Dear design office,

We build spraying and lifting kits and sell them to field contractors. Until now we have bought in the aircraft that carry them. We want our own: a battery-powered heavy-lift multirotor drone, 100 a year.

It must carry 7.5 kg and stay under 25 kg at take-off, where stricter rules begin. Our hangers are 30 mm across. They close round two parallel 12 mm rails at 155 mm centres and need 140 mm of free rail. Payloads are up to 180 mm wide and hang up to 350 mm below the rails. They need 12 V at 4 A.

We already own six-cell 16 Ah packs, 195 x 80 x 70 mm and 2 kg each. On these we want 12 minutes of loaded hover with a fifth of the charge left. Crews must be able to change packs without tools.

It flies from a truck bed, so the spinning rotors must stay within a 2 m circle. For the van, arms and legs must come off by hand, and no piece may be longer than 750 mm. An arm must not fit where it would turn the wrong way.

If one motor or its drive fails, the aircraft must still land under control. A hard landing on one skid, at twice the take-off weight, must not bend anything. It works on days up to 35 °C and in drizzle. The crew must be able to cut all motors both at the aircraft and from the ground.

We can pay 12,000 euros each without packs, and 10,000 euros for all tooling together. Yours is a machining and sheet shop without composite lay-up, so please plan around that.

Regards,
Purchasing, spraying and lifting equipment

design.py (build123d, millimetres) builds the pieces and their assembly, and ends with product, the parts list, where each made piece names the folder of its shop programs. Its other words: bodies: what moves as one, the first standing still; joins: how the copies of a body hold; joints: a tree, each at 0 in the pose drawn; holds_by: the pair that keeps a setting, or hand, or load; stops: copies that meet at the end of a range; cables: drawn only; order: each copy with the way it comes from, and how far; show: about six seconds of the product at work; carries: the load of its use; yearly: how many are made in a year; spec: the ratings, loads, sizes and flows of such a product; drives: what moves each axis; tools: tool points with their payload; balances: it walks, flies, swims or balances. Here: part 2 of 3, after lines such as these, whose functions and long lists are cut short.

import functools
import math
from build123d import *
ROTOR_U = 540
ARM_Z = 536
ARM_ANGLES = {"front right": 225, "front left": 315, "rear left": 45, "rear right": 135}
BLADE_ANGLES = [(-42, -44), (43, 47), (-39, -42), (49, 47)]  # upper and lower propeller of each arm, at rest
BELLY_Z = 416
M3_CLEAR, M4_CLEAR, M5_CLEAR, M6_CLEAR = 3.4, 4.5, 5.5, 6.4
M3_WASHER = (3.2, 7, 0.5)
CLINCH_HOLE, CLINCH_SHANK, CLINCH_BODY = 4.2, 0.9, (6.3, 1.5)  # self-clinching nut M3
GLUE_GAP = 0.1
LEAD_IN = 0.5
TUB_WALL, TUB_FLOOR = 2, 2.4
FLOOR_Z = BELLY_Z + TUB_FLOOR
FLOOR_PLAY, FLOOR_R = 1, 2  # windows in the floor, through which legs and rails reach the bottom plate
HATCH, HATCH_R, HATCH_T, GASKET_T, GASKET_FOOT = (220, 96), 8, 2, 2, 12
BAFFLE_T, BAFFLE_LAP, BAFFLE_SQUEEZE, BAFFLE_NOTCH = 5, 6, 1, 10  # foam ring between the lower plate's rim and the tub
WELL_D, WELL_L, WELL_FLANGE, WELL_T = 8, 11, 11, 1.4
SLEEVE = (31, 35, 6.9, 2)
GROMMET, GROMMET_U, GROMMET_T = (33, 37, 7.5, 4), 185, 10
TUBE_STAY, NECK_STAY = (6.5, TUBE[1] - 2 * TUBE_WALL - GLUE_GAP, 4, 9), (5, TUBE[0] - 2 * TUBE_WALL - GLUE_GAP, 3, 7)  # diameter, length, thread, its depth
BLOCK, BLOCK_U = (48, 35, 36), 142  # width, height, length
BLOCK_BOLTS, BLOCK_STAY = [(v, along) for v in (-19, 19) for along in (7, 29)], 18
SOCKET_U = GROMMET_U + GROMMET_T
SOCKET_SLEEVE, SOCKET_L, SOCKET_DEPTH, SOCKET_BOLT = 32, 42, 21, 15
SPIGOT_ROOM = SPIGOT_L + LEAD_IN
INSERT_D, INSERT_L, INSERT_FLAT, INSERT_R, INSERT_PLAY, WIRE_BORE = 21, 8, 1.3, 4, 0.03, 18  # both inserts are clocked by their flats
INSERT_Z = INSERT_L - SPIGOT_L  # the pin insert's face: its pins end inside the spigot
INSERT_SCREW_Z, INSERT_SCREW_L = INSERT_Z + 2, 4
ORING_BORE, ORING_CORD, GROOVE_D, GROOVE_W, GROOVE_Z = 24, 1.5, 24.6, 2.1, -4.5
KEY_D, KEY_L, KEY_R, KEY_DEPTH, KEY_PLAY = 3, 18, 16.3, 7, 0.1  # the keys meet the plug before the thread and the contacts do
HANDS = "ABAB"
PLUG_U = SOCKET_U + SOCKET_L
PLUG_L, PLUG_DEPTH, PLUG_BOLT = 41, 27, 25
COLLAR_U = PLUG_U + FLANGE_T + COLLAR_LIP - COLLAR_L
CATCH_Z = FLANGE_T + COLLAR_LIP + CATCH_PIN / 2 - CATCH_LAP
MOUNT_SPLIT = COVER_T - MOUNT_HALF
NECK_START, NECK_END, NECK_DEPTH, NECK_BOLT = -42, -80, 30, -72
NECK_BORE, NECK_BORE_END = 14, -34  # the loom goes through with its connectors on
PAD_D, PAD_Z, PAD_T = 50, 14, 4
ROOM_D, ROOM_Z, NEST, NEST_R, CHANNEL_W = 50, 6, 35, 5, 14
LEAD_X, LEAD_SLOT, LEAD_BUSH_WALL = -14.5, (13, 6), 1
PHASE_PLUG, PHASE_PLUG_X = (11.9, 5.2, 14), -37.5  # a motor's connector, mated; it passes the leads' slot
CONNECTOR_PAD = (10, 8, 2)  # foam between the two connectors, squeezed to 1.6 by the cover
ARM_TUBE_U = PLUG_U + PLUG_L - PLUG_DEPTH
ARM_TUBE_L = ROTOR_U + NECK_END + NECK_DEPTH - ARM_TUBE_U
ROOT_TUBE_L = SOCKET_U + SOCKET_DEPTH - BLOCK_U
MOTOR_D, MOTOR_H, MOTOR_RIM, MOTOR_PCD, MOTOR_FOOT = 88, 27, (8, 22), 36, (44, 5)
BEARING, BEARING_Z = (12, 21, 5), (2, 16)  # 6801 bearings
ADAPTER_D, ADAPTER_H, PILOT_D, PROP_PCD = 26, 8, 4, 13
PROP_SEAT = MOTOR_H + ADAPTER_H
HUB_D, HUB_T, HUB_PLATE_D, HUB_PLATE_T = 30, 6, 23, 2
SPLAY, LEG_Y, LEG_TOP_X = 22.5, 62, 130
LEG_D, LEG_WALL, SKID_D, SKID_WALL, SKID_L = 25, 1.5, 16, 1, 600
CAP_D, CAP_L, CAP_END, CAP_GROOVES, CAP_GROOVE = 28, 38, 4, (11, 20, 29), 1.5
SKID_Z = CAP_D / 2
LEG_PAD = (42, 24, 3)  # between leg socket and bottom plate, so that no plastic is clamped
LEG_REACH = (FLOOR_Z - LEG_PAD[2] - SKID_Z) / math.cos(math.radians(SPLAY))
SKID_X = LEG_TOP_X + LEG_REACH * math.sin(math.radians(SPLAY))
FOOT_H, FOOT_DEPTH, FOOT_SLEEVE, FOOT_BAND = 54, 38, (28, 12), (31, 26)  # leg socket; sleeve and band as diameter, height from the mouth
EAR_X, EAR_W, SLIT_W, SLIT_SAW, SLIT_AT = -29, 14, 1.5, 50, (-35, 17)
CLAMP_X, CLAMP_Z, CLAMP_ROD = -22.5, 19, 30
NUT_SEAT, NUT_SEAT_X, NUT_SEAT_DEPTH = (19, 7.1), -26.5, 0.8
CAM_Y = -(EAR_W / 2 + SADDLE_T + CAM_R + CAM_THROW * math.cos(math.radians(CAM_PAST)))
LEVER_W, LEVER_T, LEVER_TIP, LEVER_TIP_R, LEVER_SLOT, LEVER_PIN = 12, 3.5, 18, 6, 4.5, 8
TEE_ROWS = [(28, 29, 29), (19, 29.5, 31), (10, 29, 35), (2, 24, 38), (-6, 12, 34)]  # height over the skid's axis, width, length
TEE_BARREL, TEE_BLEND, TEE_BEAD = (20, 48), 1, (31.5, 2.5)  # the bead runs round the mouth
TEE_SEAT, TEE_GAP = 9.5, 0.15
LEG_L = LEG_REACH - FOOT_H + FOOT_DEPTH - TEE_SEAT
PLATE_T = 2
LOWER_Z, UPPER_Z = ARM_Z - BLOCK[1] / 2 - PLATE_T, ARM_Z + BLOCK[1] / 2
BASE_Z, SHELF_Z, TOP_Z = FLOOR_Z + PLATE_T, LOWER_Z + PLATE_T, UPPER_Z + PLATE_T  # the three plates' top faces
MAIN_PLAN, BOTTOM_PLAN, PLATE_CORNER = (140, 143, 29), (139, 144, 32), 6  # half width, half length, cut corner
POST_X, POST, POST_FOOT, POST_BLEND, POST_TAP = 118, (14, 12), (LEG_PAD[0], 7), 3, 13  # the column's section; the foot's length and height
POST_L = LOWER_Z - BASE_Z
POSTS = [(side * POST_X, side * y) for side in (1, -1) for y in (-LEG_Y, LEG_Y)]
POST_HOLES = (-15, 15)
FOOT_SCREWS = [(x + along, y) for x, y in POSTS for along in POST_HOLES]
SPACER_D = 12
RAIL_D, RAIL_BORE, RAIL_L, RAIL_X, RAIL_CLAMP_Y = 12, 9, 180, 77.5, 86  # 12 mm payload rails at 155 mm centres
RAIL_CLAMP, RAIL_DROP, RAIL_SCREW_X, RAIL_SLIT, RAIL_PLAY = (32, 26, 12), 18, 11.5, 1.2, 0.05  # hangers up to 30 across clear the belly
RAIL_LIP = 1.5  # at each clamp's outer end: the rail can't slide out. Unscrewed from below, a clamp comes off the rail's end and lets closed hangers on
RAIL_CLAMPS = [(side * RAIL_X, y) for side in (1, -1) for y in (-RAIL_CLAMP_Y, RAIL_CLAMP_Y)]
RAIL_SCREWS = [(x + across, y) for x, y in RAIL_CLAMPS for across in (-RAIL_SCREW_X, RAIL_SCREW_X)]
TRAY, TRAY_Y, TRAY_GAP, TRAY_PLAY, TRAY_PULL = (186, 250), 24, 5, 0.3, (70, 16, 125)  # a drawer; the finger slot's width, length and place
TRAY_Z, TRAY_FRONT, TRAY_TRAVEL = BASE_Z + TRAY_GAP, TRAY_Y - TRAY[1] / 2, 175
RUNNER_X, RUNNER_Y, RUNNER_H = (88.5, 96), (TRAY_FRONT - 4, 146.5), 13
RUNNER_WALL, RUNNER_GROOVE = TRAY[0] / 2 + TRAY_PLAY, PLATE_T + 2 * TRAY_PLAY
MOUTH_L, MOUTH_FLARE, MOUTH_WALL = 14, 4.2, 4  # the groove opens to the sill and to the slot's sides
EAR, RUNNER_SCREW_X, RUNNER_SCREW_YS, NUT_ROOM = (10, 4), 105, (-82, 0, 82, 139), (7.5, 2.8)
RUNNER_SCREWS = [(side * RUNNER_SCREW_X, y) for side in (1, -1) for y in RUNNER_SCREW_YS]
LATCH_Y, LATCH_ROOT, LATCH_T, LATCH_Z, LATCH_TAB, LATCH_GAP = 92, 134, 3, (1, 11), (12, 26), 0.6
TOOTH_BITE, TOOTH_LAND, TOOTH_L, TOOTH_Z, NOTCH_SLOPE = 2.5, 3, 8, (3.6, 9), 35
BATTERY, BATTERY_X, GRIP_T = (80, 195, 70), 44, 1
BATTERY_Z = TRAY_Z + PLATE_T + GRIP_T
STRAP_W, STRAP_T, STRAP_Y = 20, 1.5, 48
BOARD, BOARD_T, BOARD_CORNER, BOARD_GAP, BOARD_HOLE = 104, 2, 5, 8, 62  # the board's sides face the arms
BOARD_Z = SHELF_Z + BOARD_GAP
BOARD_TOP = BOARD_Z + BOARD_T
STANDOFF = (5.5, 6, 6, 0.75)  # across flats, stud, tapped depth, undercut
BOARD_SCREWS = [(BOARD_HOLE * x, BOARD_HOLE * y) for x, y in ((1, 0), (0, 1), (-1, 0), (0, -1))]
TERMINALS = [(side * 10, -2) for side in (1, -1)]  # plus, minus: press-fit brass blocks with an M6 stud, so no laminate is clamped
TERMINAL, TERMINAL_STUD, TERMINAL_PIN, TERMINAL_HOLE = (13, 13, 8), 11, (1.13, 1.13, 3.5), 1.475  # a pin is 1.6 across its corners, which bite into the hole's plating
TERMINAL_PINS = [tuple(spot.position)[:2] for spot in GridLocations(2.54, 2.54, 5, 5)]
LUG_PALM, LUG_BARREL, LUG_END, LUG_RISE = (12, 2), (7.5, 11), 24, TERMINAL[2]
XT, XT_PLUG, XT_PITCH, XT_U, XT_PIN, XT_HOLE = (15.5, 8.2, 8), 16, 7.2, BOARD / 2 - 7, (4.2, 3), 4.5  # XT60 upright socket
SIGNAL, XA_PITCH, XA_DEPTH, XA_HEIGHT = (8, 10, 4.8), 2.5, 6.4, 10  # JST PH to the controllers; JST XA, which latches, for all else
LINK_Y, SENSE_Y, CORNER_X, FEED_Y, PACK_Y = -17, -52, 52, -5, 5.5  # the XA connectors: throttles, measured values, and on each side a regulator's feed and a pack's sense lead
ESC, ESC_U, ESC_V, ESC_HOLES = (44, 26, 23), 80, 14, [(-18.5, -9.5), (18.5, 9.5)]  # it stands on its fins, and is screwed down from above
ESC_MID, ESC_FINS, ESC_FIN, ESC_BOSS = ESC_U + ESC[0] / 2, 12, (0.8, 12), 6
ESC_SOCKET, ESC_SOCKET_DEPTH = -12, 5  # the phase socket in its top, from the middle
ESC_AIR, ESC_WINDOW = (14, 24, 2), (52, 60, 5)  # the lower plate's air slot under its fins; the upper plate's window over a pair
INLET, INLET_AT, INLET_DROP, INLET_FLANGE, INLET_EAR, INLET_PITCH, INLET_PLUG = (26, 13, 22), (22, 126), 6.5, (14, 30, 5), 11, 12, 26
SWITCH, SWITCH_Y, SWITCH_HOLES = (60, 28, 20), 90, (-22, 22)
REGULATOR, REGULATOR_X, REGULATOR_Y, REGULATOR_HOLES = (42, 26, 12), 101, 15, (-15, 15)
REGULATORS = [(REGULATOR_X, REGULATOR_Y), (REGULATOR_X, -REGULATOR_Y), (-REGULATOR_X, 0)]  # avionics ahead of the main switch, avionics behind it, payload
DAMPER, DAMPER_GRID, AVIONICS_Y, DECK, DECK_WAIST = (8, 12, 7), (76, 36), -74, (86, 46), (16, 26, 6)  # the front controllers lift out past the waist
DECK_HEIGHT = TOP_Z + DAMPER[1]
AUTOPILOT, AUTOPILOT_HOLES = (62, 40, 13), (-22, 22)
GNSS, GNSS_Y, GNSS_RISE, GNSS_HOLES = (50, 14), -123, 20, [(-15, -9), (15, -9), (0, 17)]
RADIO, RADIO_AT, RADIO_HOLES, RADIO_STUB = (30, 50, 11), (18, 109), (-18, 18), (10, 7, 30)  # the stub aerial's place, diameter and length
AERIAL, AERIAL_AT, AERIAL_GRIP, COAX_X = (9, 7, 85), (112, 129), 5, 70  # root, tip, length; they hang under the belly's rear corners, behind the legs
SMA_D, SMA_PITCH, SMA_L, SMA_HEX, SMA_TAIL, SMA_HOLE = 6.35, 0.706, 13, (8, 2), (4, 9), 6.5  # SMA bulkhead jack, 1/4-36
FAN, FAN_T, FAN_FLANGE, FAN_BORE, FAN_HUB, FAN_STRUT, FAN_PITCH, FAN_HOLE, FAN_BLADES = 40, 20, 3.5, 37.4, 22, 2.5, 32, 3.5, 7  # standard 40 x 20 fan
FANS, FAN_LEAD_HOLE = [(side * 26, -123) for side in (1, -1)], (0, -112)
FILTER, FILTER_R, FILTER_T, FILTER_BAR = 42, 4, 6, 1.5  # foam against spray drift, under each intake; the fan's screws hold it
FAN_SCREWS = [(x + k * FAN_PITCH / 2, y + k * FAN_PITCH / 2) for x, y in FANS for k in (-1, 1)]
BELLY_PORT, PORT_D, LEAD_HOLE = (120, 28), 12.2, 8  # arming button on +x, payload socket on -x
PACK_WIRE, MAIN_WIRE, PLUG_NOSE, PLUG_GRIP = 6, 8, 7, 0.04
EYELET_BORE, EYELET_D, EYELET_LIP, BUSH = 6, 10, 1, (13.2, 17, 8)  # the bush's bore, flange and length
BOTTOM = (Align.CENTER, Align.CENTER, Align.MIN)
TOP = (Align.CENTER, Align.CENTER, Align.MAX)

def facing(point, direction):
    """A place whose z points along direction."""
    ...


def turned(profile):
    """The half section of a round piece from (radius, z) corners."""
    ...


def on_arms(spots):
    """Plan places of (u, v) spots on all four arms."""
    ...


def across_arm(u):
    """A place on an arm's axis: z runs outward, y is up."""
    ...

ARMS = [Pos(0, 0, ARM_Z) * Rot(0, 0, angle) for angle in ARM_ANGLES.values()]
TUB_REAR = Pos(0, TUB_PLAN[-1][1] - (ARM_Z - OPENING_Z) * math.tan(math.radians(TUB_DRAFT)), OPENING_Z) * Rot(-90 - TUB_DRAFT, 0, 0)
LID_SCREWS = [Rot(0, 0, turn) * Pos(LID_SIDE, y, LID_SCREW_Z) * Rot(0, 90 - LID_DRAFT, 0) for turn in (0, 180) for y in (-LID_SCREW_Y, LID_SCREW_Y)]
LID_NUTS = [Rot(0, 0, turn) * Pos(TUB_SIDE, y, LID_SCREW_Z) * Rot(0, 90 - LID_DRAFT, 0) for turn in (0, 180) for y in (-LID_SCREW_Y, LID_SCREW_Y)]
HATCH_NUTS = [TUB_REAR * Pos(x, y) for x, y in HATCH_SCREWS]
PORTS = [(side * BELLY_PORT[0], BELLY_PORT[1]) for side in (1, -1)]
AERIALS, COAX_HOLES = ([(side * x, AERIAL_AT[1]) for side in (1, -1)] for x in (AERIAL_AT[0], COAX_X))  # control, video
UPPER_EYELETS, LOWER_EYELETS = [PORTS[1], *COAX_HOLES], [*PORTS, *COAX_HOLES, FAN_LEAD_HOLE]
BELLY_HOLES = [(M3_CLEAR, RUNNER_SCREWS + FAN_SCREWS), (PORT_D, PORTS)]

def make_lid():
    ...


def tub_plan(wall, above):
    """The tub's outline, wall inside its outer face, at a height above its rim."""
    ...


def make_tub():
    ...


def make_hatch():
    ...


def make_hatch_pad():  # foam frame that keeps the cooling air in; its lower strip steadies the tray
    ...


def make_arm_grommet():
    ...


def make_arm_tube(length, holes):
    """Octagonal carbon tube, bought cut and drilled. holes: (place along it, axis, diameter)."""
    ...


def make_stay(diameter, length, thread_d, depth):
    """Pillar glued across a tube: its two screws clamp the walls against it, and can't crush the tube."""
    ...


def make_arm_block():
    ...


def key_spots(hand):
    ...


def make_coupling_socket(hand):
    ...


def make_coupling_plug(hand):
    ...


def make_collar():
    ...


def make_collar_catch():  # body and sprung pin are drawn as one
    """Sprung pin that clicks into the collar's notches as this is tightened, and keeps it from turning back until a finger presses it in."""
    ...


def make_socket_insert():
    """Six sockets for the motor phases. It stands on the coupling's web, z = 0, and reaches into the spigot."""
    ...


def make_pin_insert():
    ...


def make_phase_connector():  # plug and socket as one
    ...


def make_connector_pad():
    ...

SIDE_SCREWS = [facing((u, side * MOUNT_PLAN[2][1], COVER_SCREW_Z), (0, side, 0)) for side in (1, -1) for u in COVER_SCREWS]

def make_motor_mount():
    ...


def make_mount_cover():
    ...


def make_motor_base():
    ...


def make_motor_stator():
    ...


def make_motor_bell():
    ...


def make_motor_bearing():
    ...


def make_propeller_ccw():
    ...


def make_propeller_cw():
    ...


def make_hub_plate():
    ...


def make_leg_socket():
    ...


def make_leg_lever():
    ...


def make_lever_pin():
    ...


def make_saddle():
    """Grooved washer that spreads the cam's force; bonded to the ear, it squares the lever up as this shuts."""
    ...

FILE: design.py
def make_round_tube(diameter, wall, length):
    with BuildPart() as tube:
        Cylinder(diameter / 2, length, align=BOTTOM)
        Hole(diameter / 2 - wall)
    return tube.part


def make_skid_tee():
    with BuildPart() as tee:
        for height, width, length in TEE_ROWS:
            with BuildSketch(Plane.XY.offset(height)):
                Ellipse(length / 2 + 0.01, width / 2, rotation=90)
        loft()
        Cylinder(TEE_BARREL[0] / 2, TEE_BARREL[1], rotation=(90, 0, 0))
        fillet([tee.edges().filter_by(GeomType.CIRCLE).sort_by(Axis.Y)[end] for end in (0, -1)], TEE_BLEND)
        with BuildSketch(Plane.XZ):
            with Locations((TEE_BEAD[0] / 2, TEE_ROWS[0][0])):
                RectangleRounded(TEE_BEAD[0] / 4, TEE_BEAD[1], TEE_BLEND, align=Align.MAX)
        revolve(axis=Axis.Z)
        Cylinder(SKID_D / 2 + TEE_GAP, TEE_BARREL[1], rotation=(90, 0, 0), mode=Mode.SUBTRACT)
        bore, mouth = LEG_D / 2 + TEE_GAP, TEE_ROWS[0][0]
        revolve(turned([(0, TEE_SEAT), (bore, TEE_SEAT), (bore, mouth - LEAD_IN), (bore + LEAD_IN, mouth), (0, mouth)]), Axis.Z, mode=Mode.SUBTRACT)
    return tee.part


CAP_BORE = SKID_D - 0.4  # it is stretched over the skid


def make_skid_cap():
    with BuildPart() as cap:
        Cylinder(CAP_D / 2, CAP_L, align=BOTTOM)
        fillet(cap.edges().sort_by(Axis.Z)[0], 5)
        fillet(cap.edges().sort_by(Axis.Z)[-1], 3)
        with Locations(*[(0, 0, z) for z in CAP_GROOVES]):
            Torus(CAP_D / 2, CAP_GROOVE, mode=Mode.SUBTRACT)
        revolve(turned([(0, CAP_END), (CAP_BORE / 2, CAP_END), (CAP_BORE / 2, CAP_L - 1), (CAP_BORE / 2 + 1, CAP_L), (0, CAP_L)]), Axis.Z, mode=Mode.SUBTRACT)
    return cap.part


# ---------------------------------------------------------------- Frame
BLOCK_HOLES = on_arms([(BLOCK_U + along, v) for v, along in BLOCK_BOLTS])
STAY_HOLES = on_arms([(BLOCK_U + BLOCK_STAY, 0)])
SWITCH_SCREWS = [(x, SWITCH_Y) for x in SWITCH_HOLES]
ESC_SCREWS = on_arms([(ESC_MID + u, side * ESC_V + v) for side in (-1, 1) for u, v in ESC_HOLES])
INLET_SCREWS = [(side * INLET_AT[0] + x, INLET_AT[1]) for side in (1, -1) for x in (-INLET_EAR, INLET_EAR)]
REGULATOR_SCREWS = [(x + along, y) for x, y in REGULATORS for along in REGULATOR_HOLES]
RADIO_SCREWS = [(side * RADIO_AT[0], RADIO_AT[1] + y) for side in (1, -1) for y in RADIO_HOLES]
GNSS_SCREWS = [(x, GNSS_Y + y) for x, y in GNSS_HOLES]
DAMPERS = [(x * DAMPER_GRID[0] / 2, AVIONICS_Y + y * DAMPER_GRID[1] / 2) for x in (-1, 1) for y in (-1, 1)]
STRAP_X = BATTERY_X + BATTERY[0] / 2 + 2

# Each plate: holes as (diameter, places), windows as (x, y, width, length, corner radius, and an angle if it is turned)
UPPER_HOLES = [(M3_CLEAR, REGULATOR_SCREWS + RADIO_SCREWS + GNSS_SCREWS + DAMPERS), (M4_CLEAR, BLOCK_HOLES + STAY_HOLES), (M5_CLEAR, POSTS), (LEAD_HOLE, UPPER_EYELETS)]
UPPER_WINDOWS = [(0, 0, BOARD + 12, BOARD + 12, 8, 45), (0, 0, 156, 36, 8),  # the power board with its plugs and lugs; the regulators' leads
                 *[(*spot, *ESC_WINDOW, angle) for spot, angle in zip(on_arms([(ESC_MID, 0)]), ARM_ANGLES.values())]]  # each controller is unplugged, unscrewed and lifted out here
LOWER_HOLES = [(M3_CLEAR, BOARD_SCREWS + INLET_SCREWS + SWITCH_SCREWS), (CLINCH_HOLE, ESC_SCREWS), (M4_CLEAR, BLOCK_HOLES + STAY_HOLES), (M5_CLEAR, POSTS), (LEAD_HOLE, LOWER_EYELETS)]
INLET_WINDOWS = [(side * INLET_AT[0], INLET_AT[1], INLET[1] + 1, INLET[0] + 1, 1) for side in (1, -1)]
LOWER_WINDOWS = [*INLET_WINDOWS, *[(*spot, *ESC_AIR, angle) for side in (-1, 1) for spot, angle in zip(on_arms([(ESC_MID, side * ESC_V)]), ARM_ANGLES.values())]]  # the fans' air has no other way out of the tub
BOTTOM_HOLES = [*BELLY_HOLES, (SMA_HOLE, AERIALS), (CLINCH_HOLE, RAIL_SCREWS), (M5_CLEAR, FOOT_SCREWS), (FAN_BORE, FANS)]
BOTTOM_WINDOWS = [(x, y, 62, 44, 10) for x in (-42, 42) for y in (-50, 0, 50)] + [(0, 118, 130, 26, 10)]
TRAY_WINDOWS = [(0, TRAY_PULL[2], *TRAY_PULL[:2], 7), *[(x, y, width, STRAP_W + 4, 2) for x, width in ((-STRAP_X, 5), (0, 9), (STRAP_X, 5)) for y in (-STRAP_Y, STRAP_Y)],
                *[(side * BATTERY_X, y, 44, 42, 8) for side in (1, -1) for y in (-54, 0, 54)]]
DECK_HOLES = [(M3_CLEAR, [(x, y - AVIONICS_Y) for x, y in DAMPERS] + [(x, 0) for x in AUTOPILOT_HOLES])]
DECK_WINDOWS = [(0, 0, 28, 24, 5), *[(side * DECK[0] / 2, 0, *DECK_WAIST) for side in (1, -1)]]
PLATES = {
    "upper": (MAIN_PLAN, UPPER_HOLES, UPPER_WINDOWS),
    "lower": (MAIN_PLAN, LOWER_HOLES, LOWER_WINDOWS),
    "bottom": (BOTTOM_PLAN, BOTTOM_HOLES, BOTTOM_WINDOWS),
    "tray": ((TRAY[0] / 2, TRAY[1] / 2, 0), [], [(x, y - TRAY_Y, *size) for x, y, *size in TRAY_WINDOWS]),
    "deck": ((DECK[0] / 2, DECK[1] / 2, 0), DECK_HOLES, DECK_WINDOWS),
}


def make_plate(name):
    (half_x, half_y, cut), holes, windows = PLATES[name]
    with BuildPart() as plate:
        with BuildSketch() as plan:
            Rectangle(2 * half_x, 2 * half_y)
            if cut:
                chamfer(plan.vertices(), cut)
            fillet(plan.vertices(), PLATE_CORNER)
            for x, y, *size in windows:
                with Locations((x, y)):
                    RectangleRounded(*size, mode=Mode.SUBTRACT)
            for diameter, spots in holes:
                with Locations(*spots):
                    Circle(diameter / 2, mode=Mode.SUBTRACT)
        extrude(amount=PLATE_T)
    return plate.part


def make_air_baffle():
    """Stuck under the lower plate's rim, it wipes the tub's wall and makes the tub the fans' duct."""
    half_x, half_y, cut = MAIN_PLAN
    with BuildPart() as baffle:
        with BuildSketch():
            add(tub_plan(TUB_WALL - BAFFLE_SQUEEZE, LOWER_Z - ARM_Z))
            with BuildSketch(mode=Mode.SUBTRACT) as room:
                Rectangle(2 * (half_x - BAFFLE_LAP), 2 * (half_y - BAFFLE_LAP))
                chamfer(room.vertices(), cut - BAFFLE_LAP * (2 - math.sqrt(2)))
                with Locations(*BLOCK_HOLES):
                    Circle(BAFFLE_NOTCH / 2)
                for x, y, *size in INLET_WINDOWS:
                    with Locations((x, y)):
                        RectangleRounded(*size)
        extrude(amount=BAFFLE_T)
    return baffle.part


def make_battery_tray():
    """The latch locks it in the square notch, and checks it in the sloping one when it is drawn out; either side may be up."""
    edge, depth = TRAY[0] / 2, TOOTH_BITE + 0.5
    home, out, run = LATCH_Y - TRAY_Y - TRAY_PLAY, LATCH_Y - TRAY_Y - TRAY_TRAVEL, depth / math.tan(math.radians(NOTCH_SLOPE))
    with BuildPart() as tray:
        add(make_plate("tray"))
        with BuildSketch():
            with Locations((edge, home)):
                Rectangle(depth, TOOTH_L + 1, align=(Align.MAX, Align.MIN))
            Polygon((edge, out - run), (edge, out + TOOTH_L + 1), (edge - depth, out + TOOTH_LAND), (edge - depth, out), align=None)
            mirror(about=Plane.YZ)
        extrude(amount=PLATE_T, mode=Mode.SUBTRACT)
    return tray.part


def runner():
    """The grooved rail on +x, standing on z = 0, in which the tray slides from the sill to its front stop."""
    (inner, outer), (front, rear) = RUNNER_X, RUNNER_Y
    with BuildPart() as rail:
        with Locations((inner, front)):
            Box(outer - inner, rear - front, RUNNER_H, align=Align.MIN)
        with Locations((outer, LATCH_ROOT)):
            Box(MOUTH_WALL, rear - LATCH_ROOT, RUNNER_H, align=Align.MIN)
        with BuildSketch():
            with Locations(*[(RUNNER_SCREW_X + EAR[0] / 2, y) for y in RUNNER_SCREW_YS]):
                SlotOverall(RUNNER_SCREW_X + EAR[0] / 2 - inner - 1, EAR[0], align=(Align.MAX, Align.CENTER))
            with Locations(*[(RUNNER_SCREW_X, y) for y in RUNNER_SCREW_YS]):
                Circle(M3_CLEAR / 2, mode=Mode.SUBTRACT)
        extrude(amount=EAR[1])
        for y, flare in ((TRAY_FRONT, 0), (rear - MOUTH_L, 0), (rear, MOUTH_FLARE)):
            with BuildSketch(Plane.XZ.offset(-y)):
                with Locations((inner - 1, TRAY_GAP + RUNNER_GROOVE / 2)):
                    Rectangle(RUNNER_WALL - inner + 1 + flare, RUNNER_GROOVE + 2 * flare, align=(Align.MIN, Align.CENTER))
        loft(ruled=True, mode=Mode.SUBTRACT)
        with Locations(*RAIL_SCREWS):
            Cylinder(NUT_ROOM[0] / 2, NUT_ROOM[1], align=BOTTOM, mode=Mode.SUBTRACT)
    return rail.part


def make_left_runner():
    """It carries the tray's latch: a springy arm whose tooth reaches through the wall. A finger pushes its tab outward."""
    arm, tip = RUNNER_X[1] + LATCH_GAP, TRAY[0] / 2 - TOOTH_BITE
    with BuildPart() as rail:
        add(runner())
        with Locations((tip - LATCH_GAP, LATCH_Y - LATCH_GAP, TOOTH_Z[0] - LATCH_GAP)):
            Box(arm - tip + LATCH_GAP, TOOTH_L + 2 * LATCH_GAP, TOOTH_Z[1] - TOOTH_Z[0] + 2 * LATCH_GAP, align=Align.MIN, mode=Mode.SUBTRACT)
        with Locations((arm, LATCH_Y, LATCH_Z[0])):
            Box(LATCH_T, LATCH_ROOT - LATCH_Y, LATCH_Z[1] - LATCH_Z[0], align=Align.MIN)
            Box(LATCH_T, *LATCH_TAB, align=Align.MIN)
        with BuildSketch(Plane.XY.offset(TOOTH_Z[0])):
            Polygon((tip, LATCH_Y), (arm, LATCH_Y), (arm, LATCH_Y + TOOTH_L), (RUNNER_WALL, LATCH_Y + TOOTH_L), (tip, LATCH_Y + TOOTH_LAND), align=None)
        extrude(amount=TOOTH_Z[1] - TOOTH_Z[0])
    return rail.part


def make_right_runner():
    return mirror(runner(), Plane.YZ)


def post_outline():
    with BuildSketch(Plane.XZ) as outline:
        Rectangle(*POST_FOOT, align=(Align.CENTER, Align.MIN))
        Rectangle(POST[0], POST_L, align=(Align.CENTER, Align.MIN))
        fillet(outline.vertices().group_by(Axis.Y)[1].filter_by_position(Axis.X, -POST[0], POST[0]), POST_BLEND)
    return outline.sketch


def make_post():
    """Takes a leg's moment from its foot up to the main plates."""
    with BuildPart() as post:
        extrude(post_outline(), amount=POST[1] / 2, both=True)
        with Locations(*[(x, 0) for x in POST_HOLES]):
            Hole(M5_CLEAR / 2)
        with Locations((0, 0, POST_L)):
            Cylinder(2.5, POST_TAP, align=TOP, mode=Mode.SUBTRACT)
    return post.part


def make_leg_pad():
    with BuildPart() as pad:
        with BuildSketch():
            RectangleRounded(*LEG_PAD[:2], FLOOR_R)
            with Locations(*[(x, 0) for x in POST_HOLES]):
                Circle(M5_CLEAR / 2, mode=Mode.SUBTRACT)
        extrude(amount=LEG_PAD[2])
    return pad.part


def rail_clamp_outline():
    width, height, _ = RAIL_CLAMP
    with BuildSketch() as outline:
        with Locations((0, RAIL_DROP)):
            Rectangle(width, height, align=(Align.CENTER, Align.MAX))
        fillet(outline.vertices(), 1.5)
    return outline.sketch


def make_rail_clamp():
    with BuildPart() as clamp:
        extrude(rail_clamp_outline(), amount=RAIL_CLAMP[2])
        bore = (RAIL_D + RAIL_PLAY) / 2
        revolve(turned([(0, 0), (RAIL_BORE / 2, 0), (RAIL_BORE / 2, RAIL_LIP), (bore, RAIL_LIP), (bore, RAIL_CLAMP[2] - 0.3), (bore + 0.3, RAIL_CLAMP[2]), (0, RAIL_CLAMP[2])]), Axis.Z, mode=Mode.SUBTRACT)
        Box(RAIL_CLAMP[0], RAIL_SLIT, RAIL_CLAMP[2], align=(Align.MIN, Align.CENTER, Align.MIN), mode=Mode.SUBTRACT)
        with Locations(*[facing((x, RAIL_DROP, RAIL_CLAMP[2] / 2), (0, 1, 0)) for x in (-RAIL_SCREW_X, RAIL_SCREW_X)]):
            Hole(M3_CLEAR / 2)
    return clamp.part


GRIP = (BATTERY[0] - 2, BATTERY[1], 3)  # it keeps the whole pack off the metal


def make_grip_pad():
    with BuildPart() as pad:
        with BuildSketch():
            RectangleRounded(*GRIP)
        extrude(amount=GRIP_T)
    return pad.part


def make_strap():
    height = BATTERY[2] + GRIP_T + PLATE_T
    with BuildPart() as strap:
        with BuildSketch(Plane.XZ):
            with Locations((0, height / 2)):
                RectangleRounded(BATTERY[0] + 2 * STRAP_T, height + 2 * STRAP_T, STRAP_T + 0.5)
                RectangleRounded(BATTERY[0], height, 0.5, mode=Mode.SUBTRACT)
        extrude(amount=STRAP_W / 2, both=True)
    return strap.part


# ---------------------------------------------------------------- Electrics
def make_power_board():
    with BuildPart() as board:
        with BuildSketch():
            RectangleRounded(BOARD, BOARD, BOARD_CORNER, rotation=45)
            with Locations(*BOARD_SCREWS):
                Circle(1.6, mode=Mode.SUBTRACT)
            with Locations(*TERMINALS), Locations(*TERMINAL_PINS):
                Circle(TERMINAL_HOLE / 2, mode=Mode.SUBTRACT)
            with Locations(*on_arms([(XT_U, side * ESC_V + pole * XT_PITCH / 2) for side in (-1, 1) for pole in (-1, 1)])):
                Circle(XT_HOLE / 2, mode=Mode.SUBTRACT)
        extrude(amount=BOARD_T)
    return board.part


def make_case(size, holes=(), radius=2.0):
    """A bought module standing on z = 0, with M3 holes in its underside."""
    with BuildPart() as case:
        with BuildSketch():
            RectangleRounded(*size[:2], radius)
        extrude(amount=size[2])
        chamfer(case.edges().group_by(Axis.Z)[-1], radius / 3)
        if holes:
            with Locations(*holes):
                Cylinder(1.5, 7, align=BOTTOM, mode=Mode.SUBTRACT)
    return case.part


def make_latching_connector(poles):
    """JST XA header with its plug; the row of poles runs along x."""
    return make_case(((poles + 1) * XA_PITCH, XA_DEPTH, XA_HEIGHT), radius=0.6)


def make_speed_controller():
    """It stands on its fins, which run along x: the plate under them closes the channels, and the air leaves at both ends."""
    (length, width, height), (fin, fin_h) = ESC, ESC_FIN
    pitch = (width - fin) / (ESC_FINS - 1)
    with BuildPart() as controller:
        Box(*ESC, align=BOTTOM)
        chamfer(controller.edges().group_by(Axis.Z)[-1], 0.6)
        with GridLocations(0, pitch, 1, ESC_FINS - 1):
            Box(length, pitch - fin, fin_h, align=BOTTOM, mode=Mode.SUBTRACT)
        with Locations(*ESC_HOLES):
            Cylinder(ESC_BOSS / 2, fin_h, align=BOTTOM)
            Hole(M3_CLEAR / 2)
        with BuildSketch(Pos(ESC_SOCKET, 0, height) * Rot(0, 0, 90)):
            add(keyed(*PHASE_PLUG[:2]))
        extrude(amount=-ESC_SOCKET_DEPTH, mode=Mode.SUBTRACT)
    return controller.part


def make_phase_plug():
    with BuildPart() as plug:
        extrude(keyed(*(size + PLUG_GRIP for size in PHASE_PLUG[:2])), amount=PHASE_PLUG[2])
    return plug.part


def make_terminal():
    """Press-fit block for the mains, standing on the board at z = 0."""
    with BuildPart() as terminal:
        Box(*TERMINAL, align=BOTTOM)
        Cylinder(3, TERMINAL[2] + TERMINAL_STUD, align=BOTTOM)
        with Locations(*TERMINAL_PINS):
            Box(*TERMINAL_PIN, align=TOP)
    return terminal.part


def make_radio():
    with BuildPart() as radio:
        add(make_case(RADIO, [(0, y) for y in RADIO_HOLES]))
        with Locations(facing((RADIO_STUB[0], -RADIO[1] / 2, RADIO[2] / 2), (0, -1, 0))):
            Cylinder(RADIO_STUB[1] / 2, RADIO_STUB[2], align=BOTTOM)  # its second aerial, for a pilot who stands higher than the aircraft
    return radio.part

def make_aerial_nut():
    with BuildPart() as nut:
        with BuildSketch():
            RegularPolygon(SMA_HEX[0] / 2, 6, major_radius=False)
        extrude(amount=SMA_HEX[1])
        Hole(SMA_D / 2)
    return nut.part


def make_aerial_jack():
    """Its collar stands on z = 0, and its thread points down through the belly."""
    with BuildPart() as jack:
        with BuildSketch():
            RegularPolygon(SMA_HEX[0] / 2, 6, major_radius=False)
        extrude(amount=SMA_HEX[1])
        Cylinder(SMA_TAIL[0] / 2, SMA_TAIL[1], align=BOTTOM)
        Cylinder(SMA_D / 2, SMA_L, align=TOP)
    return jack.part


def make_aerial():
    """Sleeve dipole in a rubber whip; the jack's end bears on z = 0."""
    root, tip, length = AERIAL
    with BuildPart() as aerial:
        revolve(turned([(0, 0), (SMA_D / 2, 0), (SMA_D / 2, AERIAL_GRIP), (root / 2, AERIAL_GRIP), (root / 2, -2 * AERIAL_GRIP), (tip / 2, AERIAL_GRIP - length), (0, AERIAL_GRIP - length)]), Axis.Z)
        fillet(aerial.edges().filter_by(GeomType.CIRCLE).sort_by(Axis.Z)[0], 2)
    return aerial.part


def make_receiver():
    with BuildPart() as puck:
        Cylinder(GNSS[0] / 2, GNSS[1], align=BOTTOM)
        fillet(puck.edges().sort_by(Axis.Z)[-1], 4)
        with Locations(*GNSS_HOLES):
            Cylinder(1.5, 9, align=BOTTOM, mode=Mode.SUBTRACT)
    return puck.part


def make_battery():
    with BuildPart() as pack:
        Box(*BATTERY, align=BOTTOM)
        fillet(pack.edges(), 3)
    return pack.part


def keyed(width, depth, z=0.0):
    """The outline of a plug that goes in one way only."""
    with BuildSketch(Plane.XY.offset(z)) as outline:
        Rectangle(width, depth)
        chamfer(outline.vertices().group_by(Axis.X)[0], depth / 4)
    return outline.sketch


def make_live_half(width, depth, height):
    """The half of a two-pole connector that hides its contacts in a nose. It stands on z = 0, nose up."""
    with BuildPart() as half:
        extrude(keyed(width, depth), amount=height)
        extrude(keyed(width - 2 + PLUG_GRIP, depth - 2 + PLUG_GRIP, height), amount=PLUG_NOSE)
    return half.part


def make_hooded_half(width, depth, height):
    """The half that goes over the nose, its mouth on z = 0."""
    with BuildPart() as half:
        extrude(keyed(width, depth), amount=height)
        extrude(keyed(width - 2, depth - 2), amount=PLUG_NOSE + 0.5, mode=Mode.SUBTRACT)
    return half.part


def make_board_socket():
    with BuildPart() as socket:
        add(make_live_half(*XT))
        with GridLocations(XT_PITCH, 0, 2, 1):
            Cylinder(XT_PIN[0] / 2, XT_PIN[1], align=TOP)
    return socket.part


def make_battery_socket():
    with BuildPart() as socket:
        with Locations((0, 0, INLET_DROP)):
            Box(*INLET_FLANGE, align=TOP)
            with GridLocations(0, 2 * INLET_EAR, 1, 2):
                Cylinder(1.5, INLET_FLANGE[2], align=TOP, mode=Mode.SUBTRACT)
        extrude(keyed(*INLET[:2]), amount=INLET[2], mode=Mode.SUBTRACT)
        add(make_hooded_half(*INLET))
    return socket.part


def make_lug():
    """Tube terminal, its palm on z = 0 and its barrel toward +y."""
    (width, thick), (barrel, length) = LUG_PALM, LUG_BARREL
    with BuildPart() as lug:
        with BuildSketch():
            Circle(width / 2)
            Rectangle(width, width / 2, align=(Align.CENTER, Align.MIN))
            Circle(M6_CLEAR / 2, mode=Mode.SUBTRACT)
        extrude(amount=thick)
        for y, size in ((width / 2, (width, thick, 0.4)), (LUG_END - length, (barrel, barrel, barrel / 2 - 0.1))):
            with BuildSketch(Plane.XZ.offset(-y)):
                RectangleRounded(*size, align=(Align.CENTER, Align.MIN))
        loft()
        with Locations(facing((0, LUG_END - length, barrel / 2), (0, 1, 0))):
            Cylinder(barrel / 2, length, align=BOTTOM)
    return lug.part


def make_standoff():
    flats, stud, depth, neck = STANDOFF
    with BuildPart() as standoff:
        Cylinder(0.59 * flats, BOARD_GAP, align=BOTTOM)
        chamfer(standoff.edges().filter_by(GeomType.CIRCLE), 0.08 * flats)
        with BuildSketch():
            RegularPolygon(flats / 2, 6, major_radius=False, rotation=30)
        extrude(amount=BOARD_GAP, mode=Mode.INTERSECT)
        with Locations((0, 0, BOARD_GAP)):
            Cylinder(1.5, depth, align=TOP, mode=Mode.SUBTRACT)
        revolve(turned([(0, 0), (1.175, 0), (1.175, -neck), (1.5, -neck), (1.5, 0.3 - stud), (1.2, -stud), (0, -stud)]), Axis.Z)
    return standoff.part


def make_fan_frame():
    """It blows toward -z, past the struts on z = 0; its lead leaves at -y."""
    with BuildPart() as frame:
        with BuildSketch(Plane.XY, Plane.XY.offset(FAN_T - FAN_FLANGE)):
            RectangleRounded(FAN, FAN, 0.42 * (FAN - FAN_PITCH))
        extrude(amount=FAN_FLANGE)
        Cylinder(FAN / 2 - 0.2, FAN_T, align=BOTTOM)
        Hole(FAN_BORE / 2)
        with BuildSketch():
            Circle(FAN_HUB / 2)
            with PolarLocations(FAN_BORE / 4, 3, -90):
                Rectangle(FAN_BORE / 2 + 1, 3.8)
        extrude(amount=FAN_STRUT)
        with GridLocations(FAN_PITCH, FAN_PITCH, 2, 2):
            Hole(FAN_HOLE / 2)
        with Locations((0, 1 - FAN_HUB / 2, 0.6)):
            Box(2.5, FAN, 1.3, align=(Align.CENTER, Align.MAX, Align.CENTER), mode=Mode.SUBTRACT)
    return frame.part


def make_fan_filter():
    """Foam in a frame, its grille on z = 0."""
    with BuildPart() as frame:
        with BuildSketch():
            RectangleRounded(FILTER, FILTER, FILTER_R)
            with GridLocations(FAN_PITCH, FAN_PITCH, 2, 2):
                Circle(M3_CLEAR / 2, mode=Mode.SUBTRACT)
        extrude(amount=FILTER_T)
        with BuildSketch():
            Circle(FAN_BORE / 2)
            with GridLocations(0, FAN_BORE / 4, 1, 4):
                Rectangle(FAN, FILTER_BAR, mode=Mode.SUBTRACT)
        extrude(amount=FILTER_BAR, mode=Mode.SUBTRACT)
    return frame.part


def make_fan_rotor():
    low, high, tip = FAN_STRUT + 0.4, FAN_T - 0.5, FAN_BORE / 2 - 0.58
    middle = Location((0, 0, (low + high) / 2))
    with BuildPart() as blade:
        for radius, lean in ((FAN_HUB / 2 - 0.6, 48), (tip + 2, 28)):
            cos, sin = math.cos(math.radians(lean)), math.sin(math.radians(lean))
            half = 0.47 * (high - low - 0.8) / sin
            with BuildSketch(Plane((radius, 0, middle.position.Z), (0, cos, sin), (1, 0, 0))):
                with BuildLine():
                    ThreePointArc((-half, 0), (0, 0.14 * half + 0.77), (half, 0))
                    ThreePointArc((half, 0), (0, 0.14 * half), (-half, 0))
                make_face()
        loft()
        with Locations(middle):
            Cylinder(tip, high - low, mode=Mode.INTERSECT)
    with BuildPart() as rotor:
        with Locations(middle):
            Cylinder(FAN_HUB / 2, high - low)
        fillet(rotor.edges().group_by(Axis.Z)[-1], 0.04 * FAN_HUB)
        with PolarLocations(0, FAN_BLADES):
            add(blade.part)
    return rotor.part


def make_eyelet():
    """Rubber grommet for a lead's hole in a main plate."""
    with BuildPart() as eyelet:
        with Locations((0, 0, -EYELET_LIP)):
            Cylinder(EYELET_D / 2, PLATE_T + 2 * EYELET_LIP, align=BOTTOM)
        Hole(EYELET_BORE / 2)
        add(make_ring(LEAD_HOLE, 2 * EYELET_D, PLATE_T), mode=Mode.SUBTRACT)
    return eyelet.part


def make_wire_bush():
    bore, flange, length = BUSH
    with BuildPart() as bush:
        Cylinder(flange / 2, 1, align=TOP)
        Cylinder(NECK_BORE / 2 - 0.03, length, align=BOTTOM)
        Hole(bore / 2)
    return bush.part


def make_lead_bush():
    """Slit, it goes over a motor's three leads once their connector has passed the slot."""
    with BuildPart() as bush:
        with BuildSketch():
            SlotOverall(*(size - GLUE_GAP for size in LEAD_SLOT), rotation=90)
            SlotOverall(*(size - 2 * LEAD_BUSH_WALL for size in LEAD_SLOT), rotation=90, mode=Mode.SUBTRACT)
            Rectangle(LEAD_SLOT[1], 0.2, align=(Align.MIN, Align.CENTER), mode=Mode.SUBTRACT)
        extrude(amount=-PAD_T)
    return bush.part


def make_damper():
    diameter, height, stud = DAMPER
    with BuildPart() as damper:
        Cylinder(diameter / 2, height, align=BOTTOM)
        Cylinder(1.5, stud, align=TOP)
        with Locations((0, 0, height)):
            Cylinder(1.5, 5, align=TOP, mode=Mode.SUBTRACT)
    return damper.part


def make_port(socket):
    """The 12 mm arming button or payload socket, its head's underside on z = 0."""
    with BuildPart() as port:
        Cylinder(7, 1.5, align=BOTTOM)
        Cylinder(5.5 if socket else 4.5, 6 if socket else 1.8, align=BOTTOM)
        Cylinder(6, 12, align=TOP)
        Cylinder(5, 18, align=TOP)
        if socket:
            with Locations((0, 0, 1)):
                Cylinder(4.3, 5, align=BOTTOM, mode=Mode.SUBTRACT)
    return port.part


# ---------------------------------------------------------------- Standard parts
HEADS = {"cap": {3: (5.5, 3, 2.5), 4: (7, 4, 3), 5: (8.5, 5, 4)}, "button": {3: (5.7, 1.65, 2), 4: (7.6, 2.2, 2.5)}, "sunk": {3: (6.72, 1.86, 2)}}  # diameter, height, key
NUTS = {3: (5.5, 2.4, 4), 4: (7, 3.2, 5), 6: (10, 5.2, 7), 12: (14, 3, 3)}  # across flats, hexagon's height, whole height


@functools.cache
def make_screw(kind, d, length):
    head, height, key = HEADS[kind][d]
    top = 0 if kind == "sunk" else height
    crown = {"cap": [(d / 2, 0), (head / 2, 0), (head / 2, 0.9 * height), (0.45 * head, height)], "sunk": [(d / 2, -height), (head / 2, 0)],
             "button": [(d / 2, 0), (head / 2, 0), (head / 2, 0.15 * height), (0.455 * head, 0.4 * height), (0.35 * head, 0.75 * height), (0.22 * head, height)]}[kind]
    with BuildPart() as screw:
        revolve(turned([(0, -length), (0.38 * d, -length), (d / 2, 0.12 * d - length), *crown, (0, top)]), Axis.Z)
        with BuildSketch(Plane.XY.offset(top)):
            RegularPolygon(key / 2, 6, major_radius=False)
        extrude(amount=-0.55 * height, mode=Mode.SUBTRACT)
    return screw.part


@functools.cache
def make_nut(d, locking=True):
    flats, hexagon, height = NUTS[d]
    with BuildPart() as nut:
        with BuildSketch():
            RegularPolygon(flats / 2, 6, major_radius=False)
        extrude(amount=hexagon)
        if locking:
            Cylinder(0.45 * flats, height, align=BOTTOM)
        Hole(d / 2)
    return nut.part


def make_ring(bore, outside, height):
    with BuildPart() as ring:
        Cylinder(outside / 2, height, align=BOTTOM)
        if bore:
            Hole(bore / 2)
    return ring.part


def make_clinch_nut():
    with BuildPart() as nut:
        Cylinder(CLINCH_BODY[0] / 2, CLINCH_BODY[1], align=BOTTOM)
        Cylinder(CLINCH_HOLE / 2, CLINCH_SHANK, align=TOP)
        Hole(1.5)
    return nut.part


def make_rod(d, length):
    """A threaded rod or a set screw."""
    with BuildPart() as rod:
        Cylinder(d / 2, length, align=TOP)
    return rod.part


def make_o_ring():
    with BuildPart() as ring:
        Torus((ORING_BORE + ORING_CORD) / 2, ORING_CORD / 2)
    return ring.part


def make_well_nut():
    with BuildPart() as nut:
        Cylinder(WELL_FLANGE / 2, WELL_T, align=BOTTOM)
        Cylinder(WELL_D / 2, WELL_L, align=TOP)
        Hole(2)
    return nut.part


def make_thumb_screw():
    with BuildPart() as screw:
        revolve(turned([(0, -12), (2, -12), (2, 0), (4, 0), (4, 6), (8, 6), (8, 9.5), (0, 9.5)]), Axis.Z)
    return screw.part


# ---------------------------------------------------------------- Places
FLIP = Rot(180, 0, 0)
UP, DOWN = (0, 0, 1), (0, 0, -1)
TIPS = [arm * Pos(ROTOR_U, 0, 0) for arm in ARMS]
MOTORS = [tip * side * Pos(0, 0, PAD_Z) for tip in TIPS for side in (Location(), FLIP)]  # upper, lower on each arm
ROTOR_NAMES = [f"{arm} {level}" for arm in ARM_ANGLES for level in ("upper", "lower")]
SPINS = [1, -1, -1, 1, 1, -1, -1, 1]  # 1: anticlockwise from above
BLADES = [Pos(motor.position) * Rot(0, 0, angle) for motor, angle in zip(MOTORS, sum(BLADE_ANGLES, ()))]
BELLS = [blade * (FLIP if k % 2 else Location()) for k, blade in enumerate(BLADES)]
PROPS = [blade * Pos(0, 0, (-1) ** k * (PROP_SEAT + HUB_T / 2)) for k, blade in enumerate(BLADES)]
SKIDS = [Rot(0, 0, turn) * Pos(SKID_X, 0, SKID_Z) for turn in (0, 180)]
LEGS = [skid * Pos(0, y, 0) * Rot(0, -SPLAY, 0) for skid in SKIDS for y in (-LEG_Y, LEG_Y)]
FEET = [leg * Pos(0, 0, LEG_REACH - FOOT_H) for leg in LEGS]
CAMS = [foot * Pos(CLAMP_X, CAM_Y, CLAMP_Z) for foot in FEET]
ESCS = [Rot(0, 0, angle) * Pos(ESC_MID, side * ESC_V, SHELF_Z) for angle in ARM_ANGLES.values() for side in (-1, 1)]
OUTLETS = [Rot(0, 0, angle) * Pos(XT_U, side * ESC_V, BOARD_TOP) * Rot(0, 0, side * 90) for angle in ARM_ANGLES.values() for side in (-1, 1)]  # plus is the outer pole
SIGNALS = [Rot(0, 0, angle) * Pos((BOARD - SIGNAL[0]) / 2, 0, BOARD_TOP) for angle in ARM_ANGLES.values()]
INLETS = [Pos(side * INLET_AT[0], INLET_AT[1], LOWER_Z - INLET_DROP) * Rot(0, 0, -side * 90) for side in (1, -1)]  # plus is in front on the left, behind on the right
BLOWERS = [Pos(x, y, BASE_Z + FAN_T) * Rot(0, 0, -math.copysign(90, x)) * FLIP for x, y in FANS]
SOCKETS, PLUGS = ([arm * across_arm(u) for arm in ARMS] for u in (SOCKET_U, PLUG_U))


def heads_up(spots, z):
    return [Pos(x, y, z) for x, y in spots]


def heads_down(spots, z):
    return [Pos(x, y, z) * FLIP for x, y in spots]


def each(places, piece):
    return [place * piece for place in places]


def per_arm(place):
    return [arm * place for arm in ARMS]


if __name__ == "__main__":
    bolt_us = (SOCKET_U + SOCKET_BOLT, PLUG_U + PLUG_BOLT)
    cap, ccw, cw = make_skid_cap(), make_propeller_ccw(), make_propeller_cw()
    short_screw, small_screw, small_nut = make_screw("button", 3, 6), make_screw("button", 3, 8), make_nut(3)
    regulator = make_case(REGULATOR, [(x, 0) for x in REGULATOR_HOLES])
    assembly = Compound(children=[
        Location() * make_tub(),  # Tub-1
        Location() * make_lid(),  # Lid-1
        TUB_REAR * Pos(0, 0, WELL_T) * make_hatch(),  # Hatch-1
        TUB_REAR * Pos(0, 0, WELL_T - GASKET_T) * make_hatch_pad(),  # Hatch pad-1
        *each(LID_NUTS + HATCH_NUTS, make_well_nut()),  # Well nut
        *each(LID_SCREWS, make_screw("button", 4, 12)),  # Lid screw
        *each([nut * Pos(0, 0, WELL_T + HATCH_T) for nut in HATCH_NUTS], make_thumb_screw()),  # Thumb screw
        Pos(0, 0, UPPER_Z) * make_plate("upper"),  # Upper plate-1
        Pos(0, 0, LOWER_Z) * make_plate("lower"),  # Lower plate-1
        Pos(0, 0, FLOOR_Z) * make_plate("bottom"),  # Bottom plate-1
        Pos(0, 0, LOWER_Z - BAFFLE_T) * make_air_baffle(),  # Air baffle-1
        *each(heads_down(ESC_SCREWS, LOWER_Z) + heads_up(RAIL_SCREWS, BASE_Z), make_clinch_nut()),  # Clinch nut
        *each(heads_up(UPPER_EYELETS, UPPER_Z) + heads_up(LOWER_EYELETS, LOWER_Z), make_eyelet()),  # Cable grommet
        *each(heads_up(POSTS, BASE_Z), make_post()),  # Post
        *each(heads_up(POSTS, FLOOR_Z - LEG_PAD[2]), make_leg_pad()),  # Leg pad
        *each(heads_up(FOOT_SCREWS, BASE_Z + POST_FOOT[1]), make_screw("cap", 5, 20)),  # Foot screw
        *each(heads_up(POSTS, SHELF_Z), make_ring(5.3, SPACER_D, BLOCK[1])),  # Plate spacer
        *each(heads_up(POSTS, TOP_Z), make_screw("cap", 5, 50)),  # Post screw
        *each(per_arm(across_arm(BLOCK_U)), make_arm_block()),  # Arm block
        *each(heads_up(BLOCK_HOLES, TOP_Z), make_screw("cap", 4, 45)),  # Block bolt
        *each(heads_down(BLOCK_HOLES, LOWER_Z), make_nut(4)),  # Block nut
        *each(heads_up(STAY_HOLES, TOP_Z) + heads_down(STAY_HOLES, LOWER_Z), make_screw("cap", 4, 12)),  # Block screw
        *each([arm * Pos(u, 0, 0) for arm in ARMS for u in (BLOCK_U + BLOCK_STAY, *bolt_us)], make_stay(*TUBE_STAY)),  # Tube stay
        *each(per_arm(across_arm(BLOCK_U)), make_arm_tube(ROOT_TUBE_L, [(BLOCK_STAY, (0, 1, 0), M4_CLEAR), (bolt_us[0] - BLOCK_U, (0, 1, 0), M4_CLEAR)])),  # Root tube
        *each(per_arm(across_arm(GROMMET_U)), make_arm_grommet()),  # Arm grommet
        *each(SOCKETS[0::2], make_coupling_socket("A")),  # Coupling socket A
        *each(SOCKETS[1::2], make_coupling_socket("B")),  # Coupling socket B
        *each([plug * Pos(x, y, -KEY_DEPTH) for plug, hand in zip(PLUGS, HANDS) for x, y in key_spots(hand)], make_ring(0, KEY_D, KEY_L)),  # Key pin
        *each(per_arm(across_arm(PLUG_U - SPIGOT_ROOM)), make_socket_insert()),  # Socket insert
        *each(per_arm(across_arm(PLUG_U + INSERT_Z)), make_pin_insert()),  # Pin insert
        *each([plug * facing((INSERT_D / 2 - INSERT_FLAT - INSERT_PLAY + INSERT_SCREW_L, 0, INSERT_SCREW_Z), (1, 0, 0)) for plug in PLUGS], make_rod(3, INSERT_SCREW_L)),  # Insert screw
        *each(PLUGS[0::2], make_coupling_plug("A")),  # Coupling plug A
        *each(PLUGS[1::2], make_coupling_plug("B")),  # Coupling plug B
        *each(per_arm(across_arm(PLUG_U + GROOVE_Z)), make_o_ring()),  # O-ring
        *each(per_arm(across_arm(COLLAR_U)), make_collar()),  # Collar
        *each(per_arm(facing((PLUG_U + CATCH_Z, -SLEEVE[0] / 2, 0), (0, -1, 0))), make_collar_catch()),  # Collar catch
        *each([arm * side * Pos(u, 0, SLEEVE[1] / 2) for arm in ARMS for u in bolt_us for side in (Location(), FLIP)], make_screw("button", 4, 10)),  # Sleeve screw
        *each(per_arm(across_arm(ARM_TUBE_U)), make_arm_tube(ARM_TUBE_L, [(bolt_us[1] - ARM_TUBE_U, (0, 1, 0), M4_CLEAR), (ROTOR_U + NECK_BOLT - ARM_TUBE_U, (1, 0, 0), M3_CLEAR)])),  # Arm tube
        *each(TIPS, make_motor_mount()),  # Motor mount
        *each([tip * across_arm(NECK_END + NECK_DEPTH) for tip in TIPS], make_wire_bush()),  # Wire bush
        *each(TIPS, make_mount_cover()),  # Mount cover
        *each([tip * facing((NECK_BOLT, 0, 0), (0, 1, 0)) for tip in TIPS], make_stay(*NECK_STAY)),  # Neck stay
        *each([tip * facing((NECK_BOLT, side * SLEEVE[0] / 2, 0), (0, side, 0)) for tip in TIPS for side in (1, -1)], small_screw),  # Neck screw
        *each([tip * Pos(0, 0, z) * across_arm(PHASE_PLUG_X) for tip in TIPS for z in (ROOM_Z - PHASE_PLUG[1] / 2, MOUNT_SPLIT + PHASE_PLUG[1] / 2)], make_phase_connector()),  # Phase connector
        *each([tip * Pos(PHASE_PLUG_X + PHASE_PLUG[2] / 2, 0, ROOM_Z - PHASE_PLUG[1] - CONNECTOR_PAD[2] / 2) for tip in TIPS], make_connector_pad()),  # Connector pad
        *each([tip * screw for tip in TIPS for screw in SIDE_SCREWS], make_screw("sunk", 3, 10)),  # Cover screw
        *each([motor * spot * Pos(0, 0, -PAD_T) * FLIP for motor in MOTORS for spot in PolarLocations(MOTOR_PCD / 2, 4, 45)], make_screw("cap", 4, 8)),  # Motor screw
        *each([motor * Pos(LEAD_X, 0, 0) for motor in MOTORS], make_lead_bush()),  # Lead bush
        *each(MOTORS, make_motor_base()),  # Motor base
        *each(MOTORS, make_motor_stator()),  # Motor stator
        *each([motor * Pos(0, 0, z) for motor in MOTORS for z in BEARING_Z], make_motor_bearing()),  # Motor bearing
        *each(BELLS, make_motor_bell()),  # Motor bell
        *each([place for place, spin in zip(PROPS, SPINS) if spin > 0], ccw),  # Propeller CCW
        *each([place for place, spin in zip(PROPS, SPINS) if spin < 0], cw),  # Propeller CW
        *each([bell * Pos(0, 0, PROP_SEAT + HUB_T) for bell in BELLS], make_hub_plate()),  # Hub plate
        *each([bell * spot * Pos(0, 0, PROP_SEAT + HUB_T + HUB_PLATE_T) for bell in BELLS for spot in PolarLocations(PROP_PCD / 2, 4)], make_screw("button", 3, 14)),  # Propeller screw
        *each(FEET, make_leg_socket()),  # Leg socket
        *each(CAMS, make_leg_lever()),  # Leg lever
        *each(CAMS, make_lever_pin()),  # Lever pin
        *each([cam * facing((0, -LEVER_PIN / 2 + 1, 0), (0, -1, 0)) for cam in CAMS], make_rod(4, CLAMP_ROD)),  # Clamp rod
        *each([foot * Pos(CLAMP_X, -EAR_W / 2, CLAMP_Z) * Rot(90, 0, 0) for foot in FEET], make_saddle()),  # Cam washer
        *each([foot * Pos(CLAMP_X, EAR_W / 2 - NUT_SEAT_DEPTH, CLAMP_Z) * Rot(-90, 0, 0) for foot in FEET], make_nut(4)),  # Clamp nut
        *each([leg * Pos(0, 0, TEE_SEAT) for leg in LEGS], make_round_tube(LEG_D, LEG_WALL, LEG_L)),  # Leg tube
        *each(LEGS, make_skid_tee()),  # Skid tee
        *each([skid * facing((0, -SKID_L / 2, 0), (0, 1, 0)) for skid in SKIDS], make_round_tube(SKID_D, SKID_WALL, SKID_L)),  # Skid tube
        *each([facing((side * SKID_X, -SKID_L / 2 - CAP_END, SKID_Z), (0, 1, 0)) for side in (1, -1)], cap),  # Front cap
        *each([facing((side * SKID_X, SKID_L / 2 + CAP_END, SKID_Z), (0, -1, 0)) for side in (1, -1)], cap),  # Rear cap
        *each([Pos(x, y, FLOOR_Z - RAIL_DROP) * Rot(90, 180 * (y < 0), 0) * Pos(0, 0, -RAIL_CLAMP[2] / 2) for x, y in RAIL_CLAMPS], make_rail_clamp()),  # Rail clamp
        *each([facing((side * RAIL_X, -RAIL_L / 2, FLOOR_Z - RAIL_DROP), (0, 1, 0)) for side in (1, -1)], make_round_tube(RAIL_D, (RAIL_D - RAIL_BORE) / 2, RAIL_L)),  # Payload rail
        *each(heads_down(RAIL_SCREWS, FLOOR_Z - RAIL_CLAMP[1]), make_screw("button", 3, 30)),  # Rail screw
        Pos(0, TRAY_Y, TRAY_Z) * make_battery_tray(),  # Battery tray-1
        Pos(0, 0, BASE_Z) * make_left_runner(),  # Left runner-1
        Pos(0, 0, BASE_Z) * make_right_runner(),  # Right runner-1
        *each(BLOWERS, make_fan_frame()),  # Fan frame
        *each(BLOWERS, make_fan_rotor()),  # Fan rotor
        *each(heads_up(FANS, BELLY_Z - FILTER_T), make_fan_filter()),  # Fan filter
        *each(heads_down(RUNNER_SCREWS, BELLY_Z) + heads_down(FAN_SCREWS, BELLY_Z - FILTER_T), make_ring(*M3_WASHER)),  # Floor washer
        *each(heads_down(RUNNER_SCREWS, BELLY_Z - M3_WASHER[2]), make_screw("button", 3, 14)),  # Floor screw
        *each(heads_down(FAN_SCREWS, BELLY_Z - FILTER_T - M3_WASHER[2]), make_screw("button", 3, 20)),  # Fan screw
        *each(heads_up(RUNNER_SCREWS, BASE_Z + EAR[1]) + [spot * Rot(0, 0, 15) for spot in heads_up(FAN_SCREWS, BASE_Z + FAN_FLANGE)], small_nut),  # Floor nut
        *each([Pos(side * BATTERY_X, 0, BATTERY_Z - GRIP_T) for side in (1, -1)], make_grip_pad()),  # Grip pad
        *each([Pos(side * BATTERY_X, 0, BATTERY_Z) for side in (1, -1)], make_battery()),  # Battery
        *each([Pos(side * BATTERY_X, y, TRAY_Z) for side in (1, -1) for y in (-STRAP_Y, STRAP_Y)], make_strap()),  # Battery strap
        *each(INLETS, make_battery_socket()),  # Battery socket
        *each([inlet * Pos(0, 0, -INLET_PLUG) for inlet in INLETS], make_live_half(*INLET[:2], INLET_PLUG)),  # Battery plug
        *each(heads_up(INLET_SCREWS, SHELF_Z), short_screw),  # Inlet screw
        Pos(0, SWITCH_Y, SHELF_Z) * make_case(SWITCH, [(x, 0) for x in SWITCH_HOLES]),  # Main switch-1
        *each(heads_down(SWITCH_SCREWS, LOWER_Z), small_screw),  # Switch screw
        Pos(0, 0, BOARD_Z) * make_power_board(),  # Power board-1
        *each(heads_up(BOARD_SCREWS, SHELF_Z), make_standoff()),  # Board spacer
        *each(heads_up(BOARD_SCREWS, BOARD_TOP), short_screw),  # Board screw
        *each(heads_down(BOARD_SCREWS, LOWER_Z), small_nut),  # Board nut
        *each(heads_up(TERMINALS, BOARD_TOP), make_terminal()),  # Power terminal
        *each(heads_up(TERMINALS, BOARD_TOP + LUG_RISE), make_lug()),  # Cable lug
        *each(heads_up(TERMINALS, BOARD_TOP + LUG_RISE + LUG_PALM[1]), make_nut(6)),  # Terminal nut
        *each(OUTLETS, make_board_socket()),  # Controller socket
        *each([outlet * Pos(0, 0, XT[2]) for outlet in OUTLETS], make_hooded_half(*XT[:2], XT_PLUG)),  # Controller plug
        *each(SIGNALS, make_case(SIGNAL, radius=0.6)),  # Signal connector
        Pos(0, LINK_Y, BOARD_TOP) * make_latching_connector(12),  # Autopilot connector-1
        Pos(0, SENSE_Y, BOARD_TOP) * make_latching_connector(6),  # Sense connector-1
        *each([Pos(side * CORNER_X, PACK_Y, BOARD_TOP) * Rot(0, 0, 90) for side in (1, -1)], make_latching_connector(3)),  # Pack connector
        *each([Pos(side * CORNER_X, FEED_Y, BOARD_TOP) * Rot(0, 0, 90) for side in (1, -1)], make_latching_connector(2)),  # Regulator connector
        *each(ESCS, make_speed_controller()),  # Speed controller
        *each(heads_up(ESC_SCREWS, SHELF_Z + ESC[2]), make_screw("button", 3, 30)),  # Controller screw

        *each([esc * Pos(ESC_SOCKET, 0, ESC[2] - ESC_SOCKET_DEPTH) * Rot(0, 0, 90) for esc in ESCS], make_phase_plug()),  # Phase plug
        *each(heads_down(REGULATORS[:2], UPPER_Z), regulator),  # Avionics regulator
        Pos(*REGULATORS[2], UPPER_Z) * FLIP * regulator,  # Payload regulator-1
        *each(heads_up(REGULATOR_SCREWS, TOP_Z), small_screw),  # Regulator screw
        Pos(*RADIO_AT, TOP_Z) * make_radio(),  # Control radio-1
        Pos(-RADIO_AT[0], RADIO_AT[1], TOP_Z) * make_case(RADIO, [(0, y) for y in RADIO_HOLES]),  # Video transmitter-1
        *each(heads_down(RADIO_SCREWS, UPPER_Z), small_screw),  # Radio screw
        *each(heads_up(AERIALS, BASE_Z), make_aerial_jack()),  # Aerial jack
        *each(heads_down(AERIALS, FLOOR_Z), make_aerial_nut()),  # Aerial nut
        Pos(*AERIALS[0], BASE_Z - SMA_L) * make_aerial(),  # Control aerial-1
        Pos(*AERIALS[1], BASE_Z - SMA_L) * make_aerial(),  # Video aerial-1
        Pos(0, GNSS_Y, TOP_Z + GNSS_RISE) * make_receiver(),  # Satellite receiver-1
        *each(heads_up(GNSS_SCREWS, TOP_Z), make_ring(3.2, 6, GNSS_RISE)),  # Receiver spacer
        *each(heads_down(GNSS_SCREWS, UPPER_Z), make_screw("button", 3, 30)),  # Receiver screw
        *each(heads_up(DAMPERS, TOP_Z), make_damper()),  # Damper
        *each(heads_down(DAMPERS, UPPER_Z), small_nut),  # Damper nut
        Pos(0, AVIONICS_Y, DECK_HEIGHT) * make_plate("deck"),  # Avionics deck-1
        *each(heads_up(DAMPERS, DECK_HEIGHT + PLATE_T), short_screw),  # Deck screw
        Pos(0, AVIONICS_Y, DECK_HEIGHT + PLATE_T) * make_case(AUTOPILOT, [(x, 0) for x in AUTOPILOT_HOLES], radius=4),  # Flight controller-1
        *each(heads_down([(x, AVIONICS_Y) for x in AUTOPILOT_HOLES], DECK_HEIGHT), small_screw),  # Autopilot screw
        Pos(*PORTS[0], BELLY_Z) * FLIP * make_port(False),  # Arming button-1
        Pos(*PORTS[1], BELLY_Z) * FLIP * make_port(True),  # Payload socket-1
        *each(heads_up(PORTS, BASE_Z), make_nut(12, locking=False)),  # Panel nut
    ])
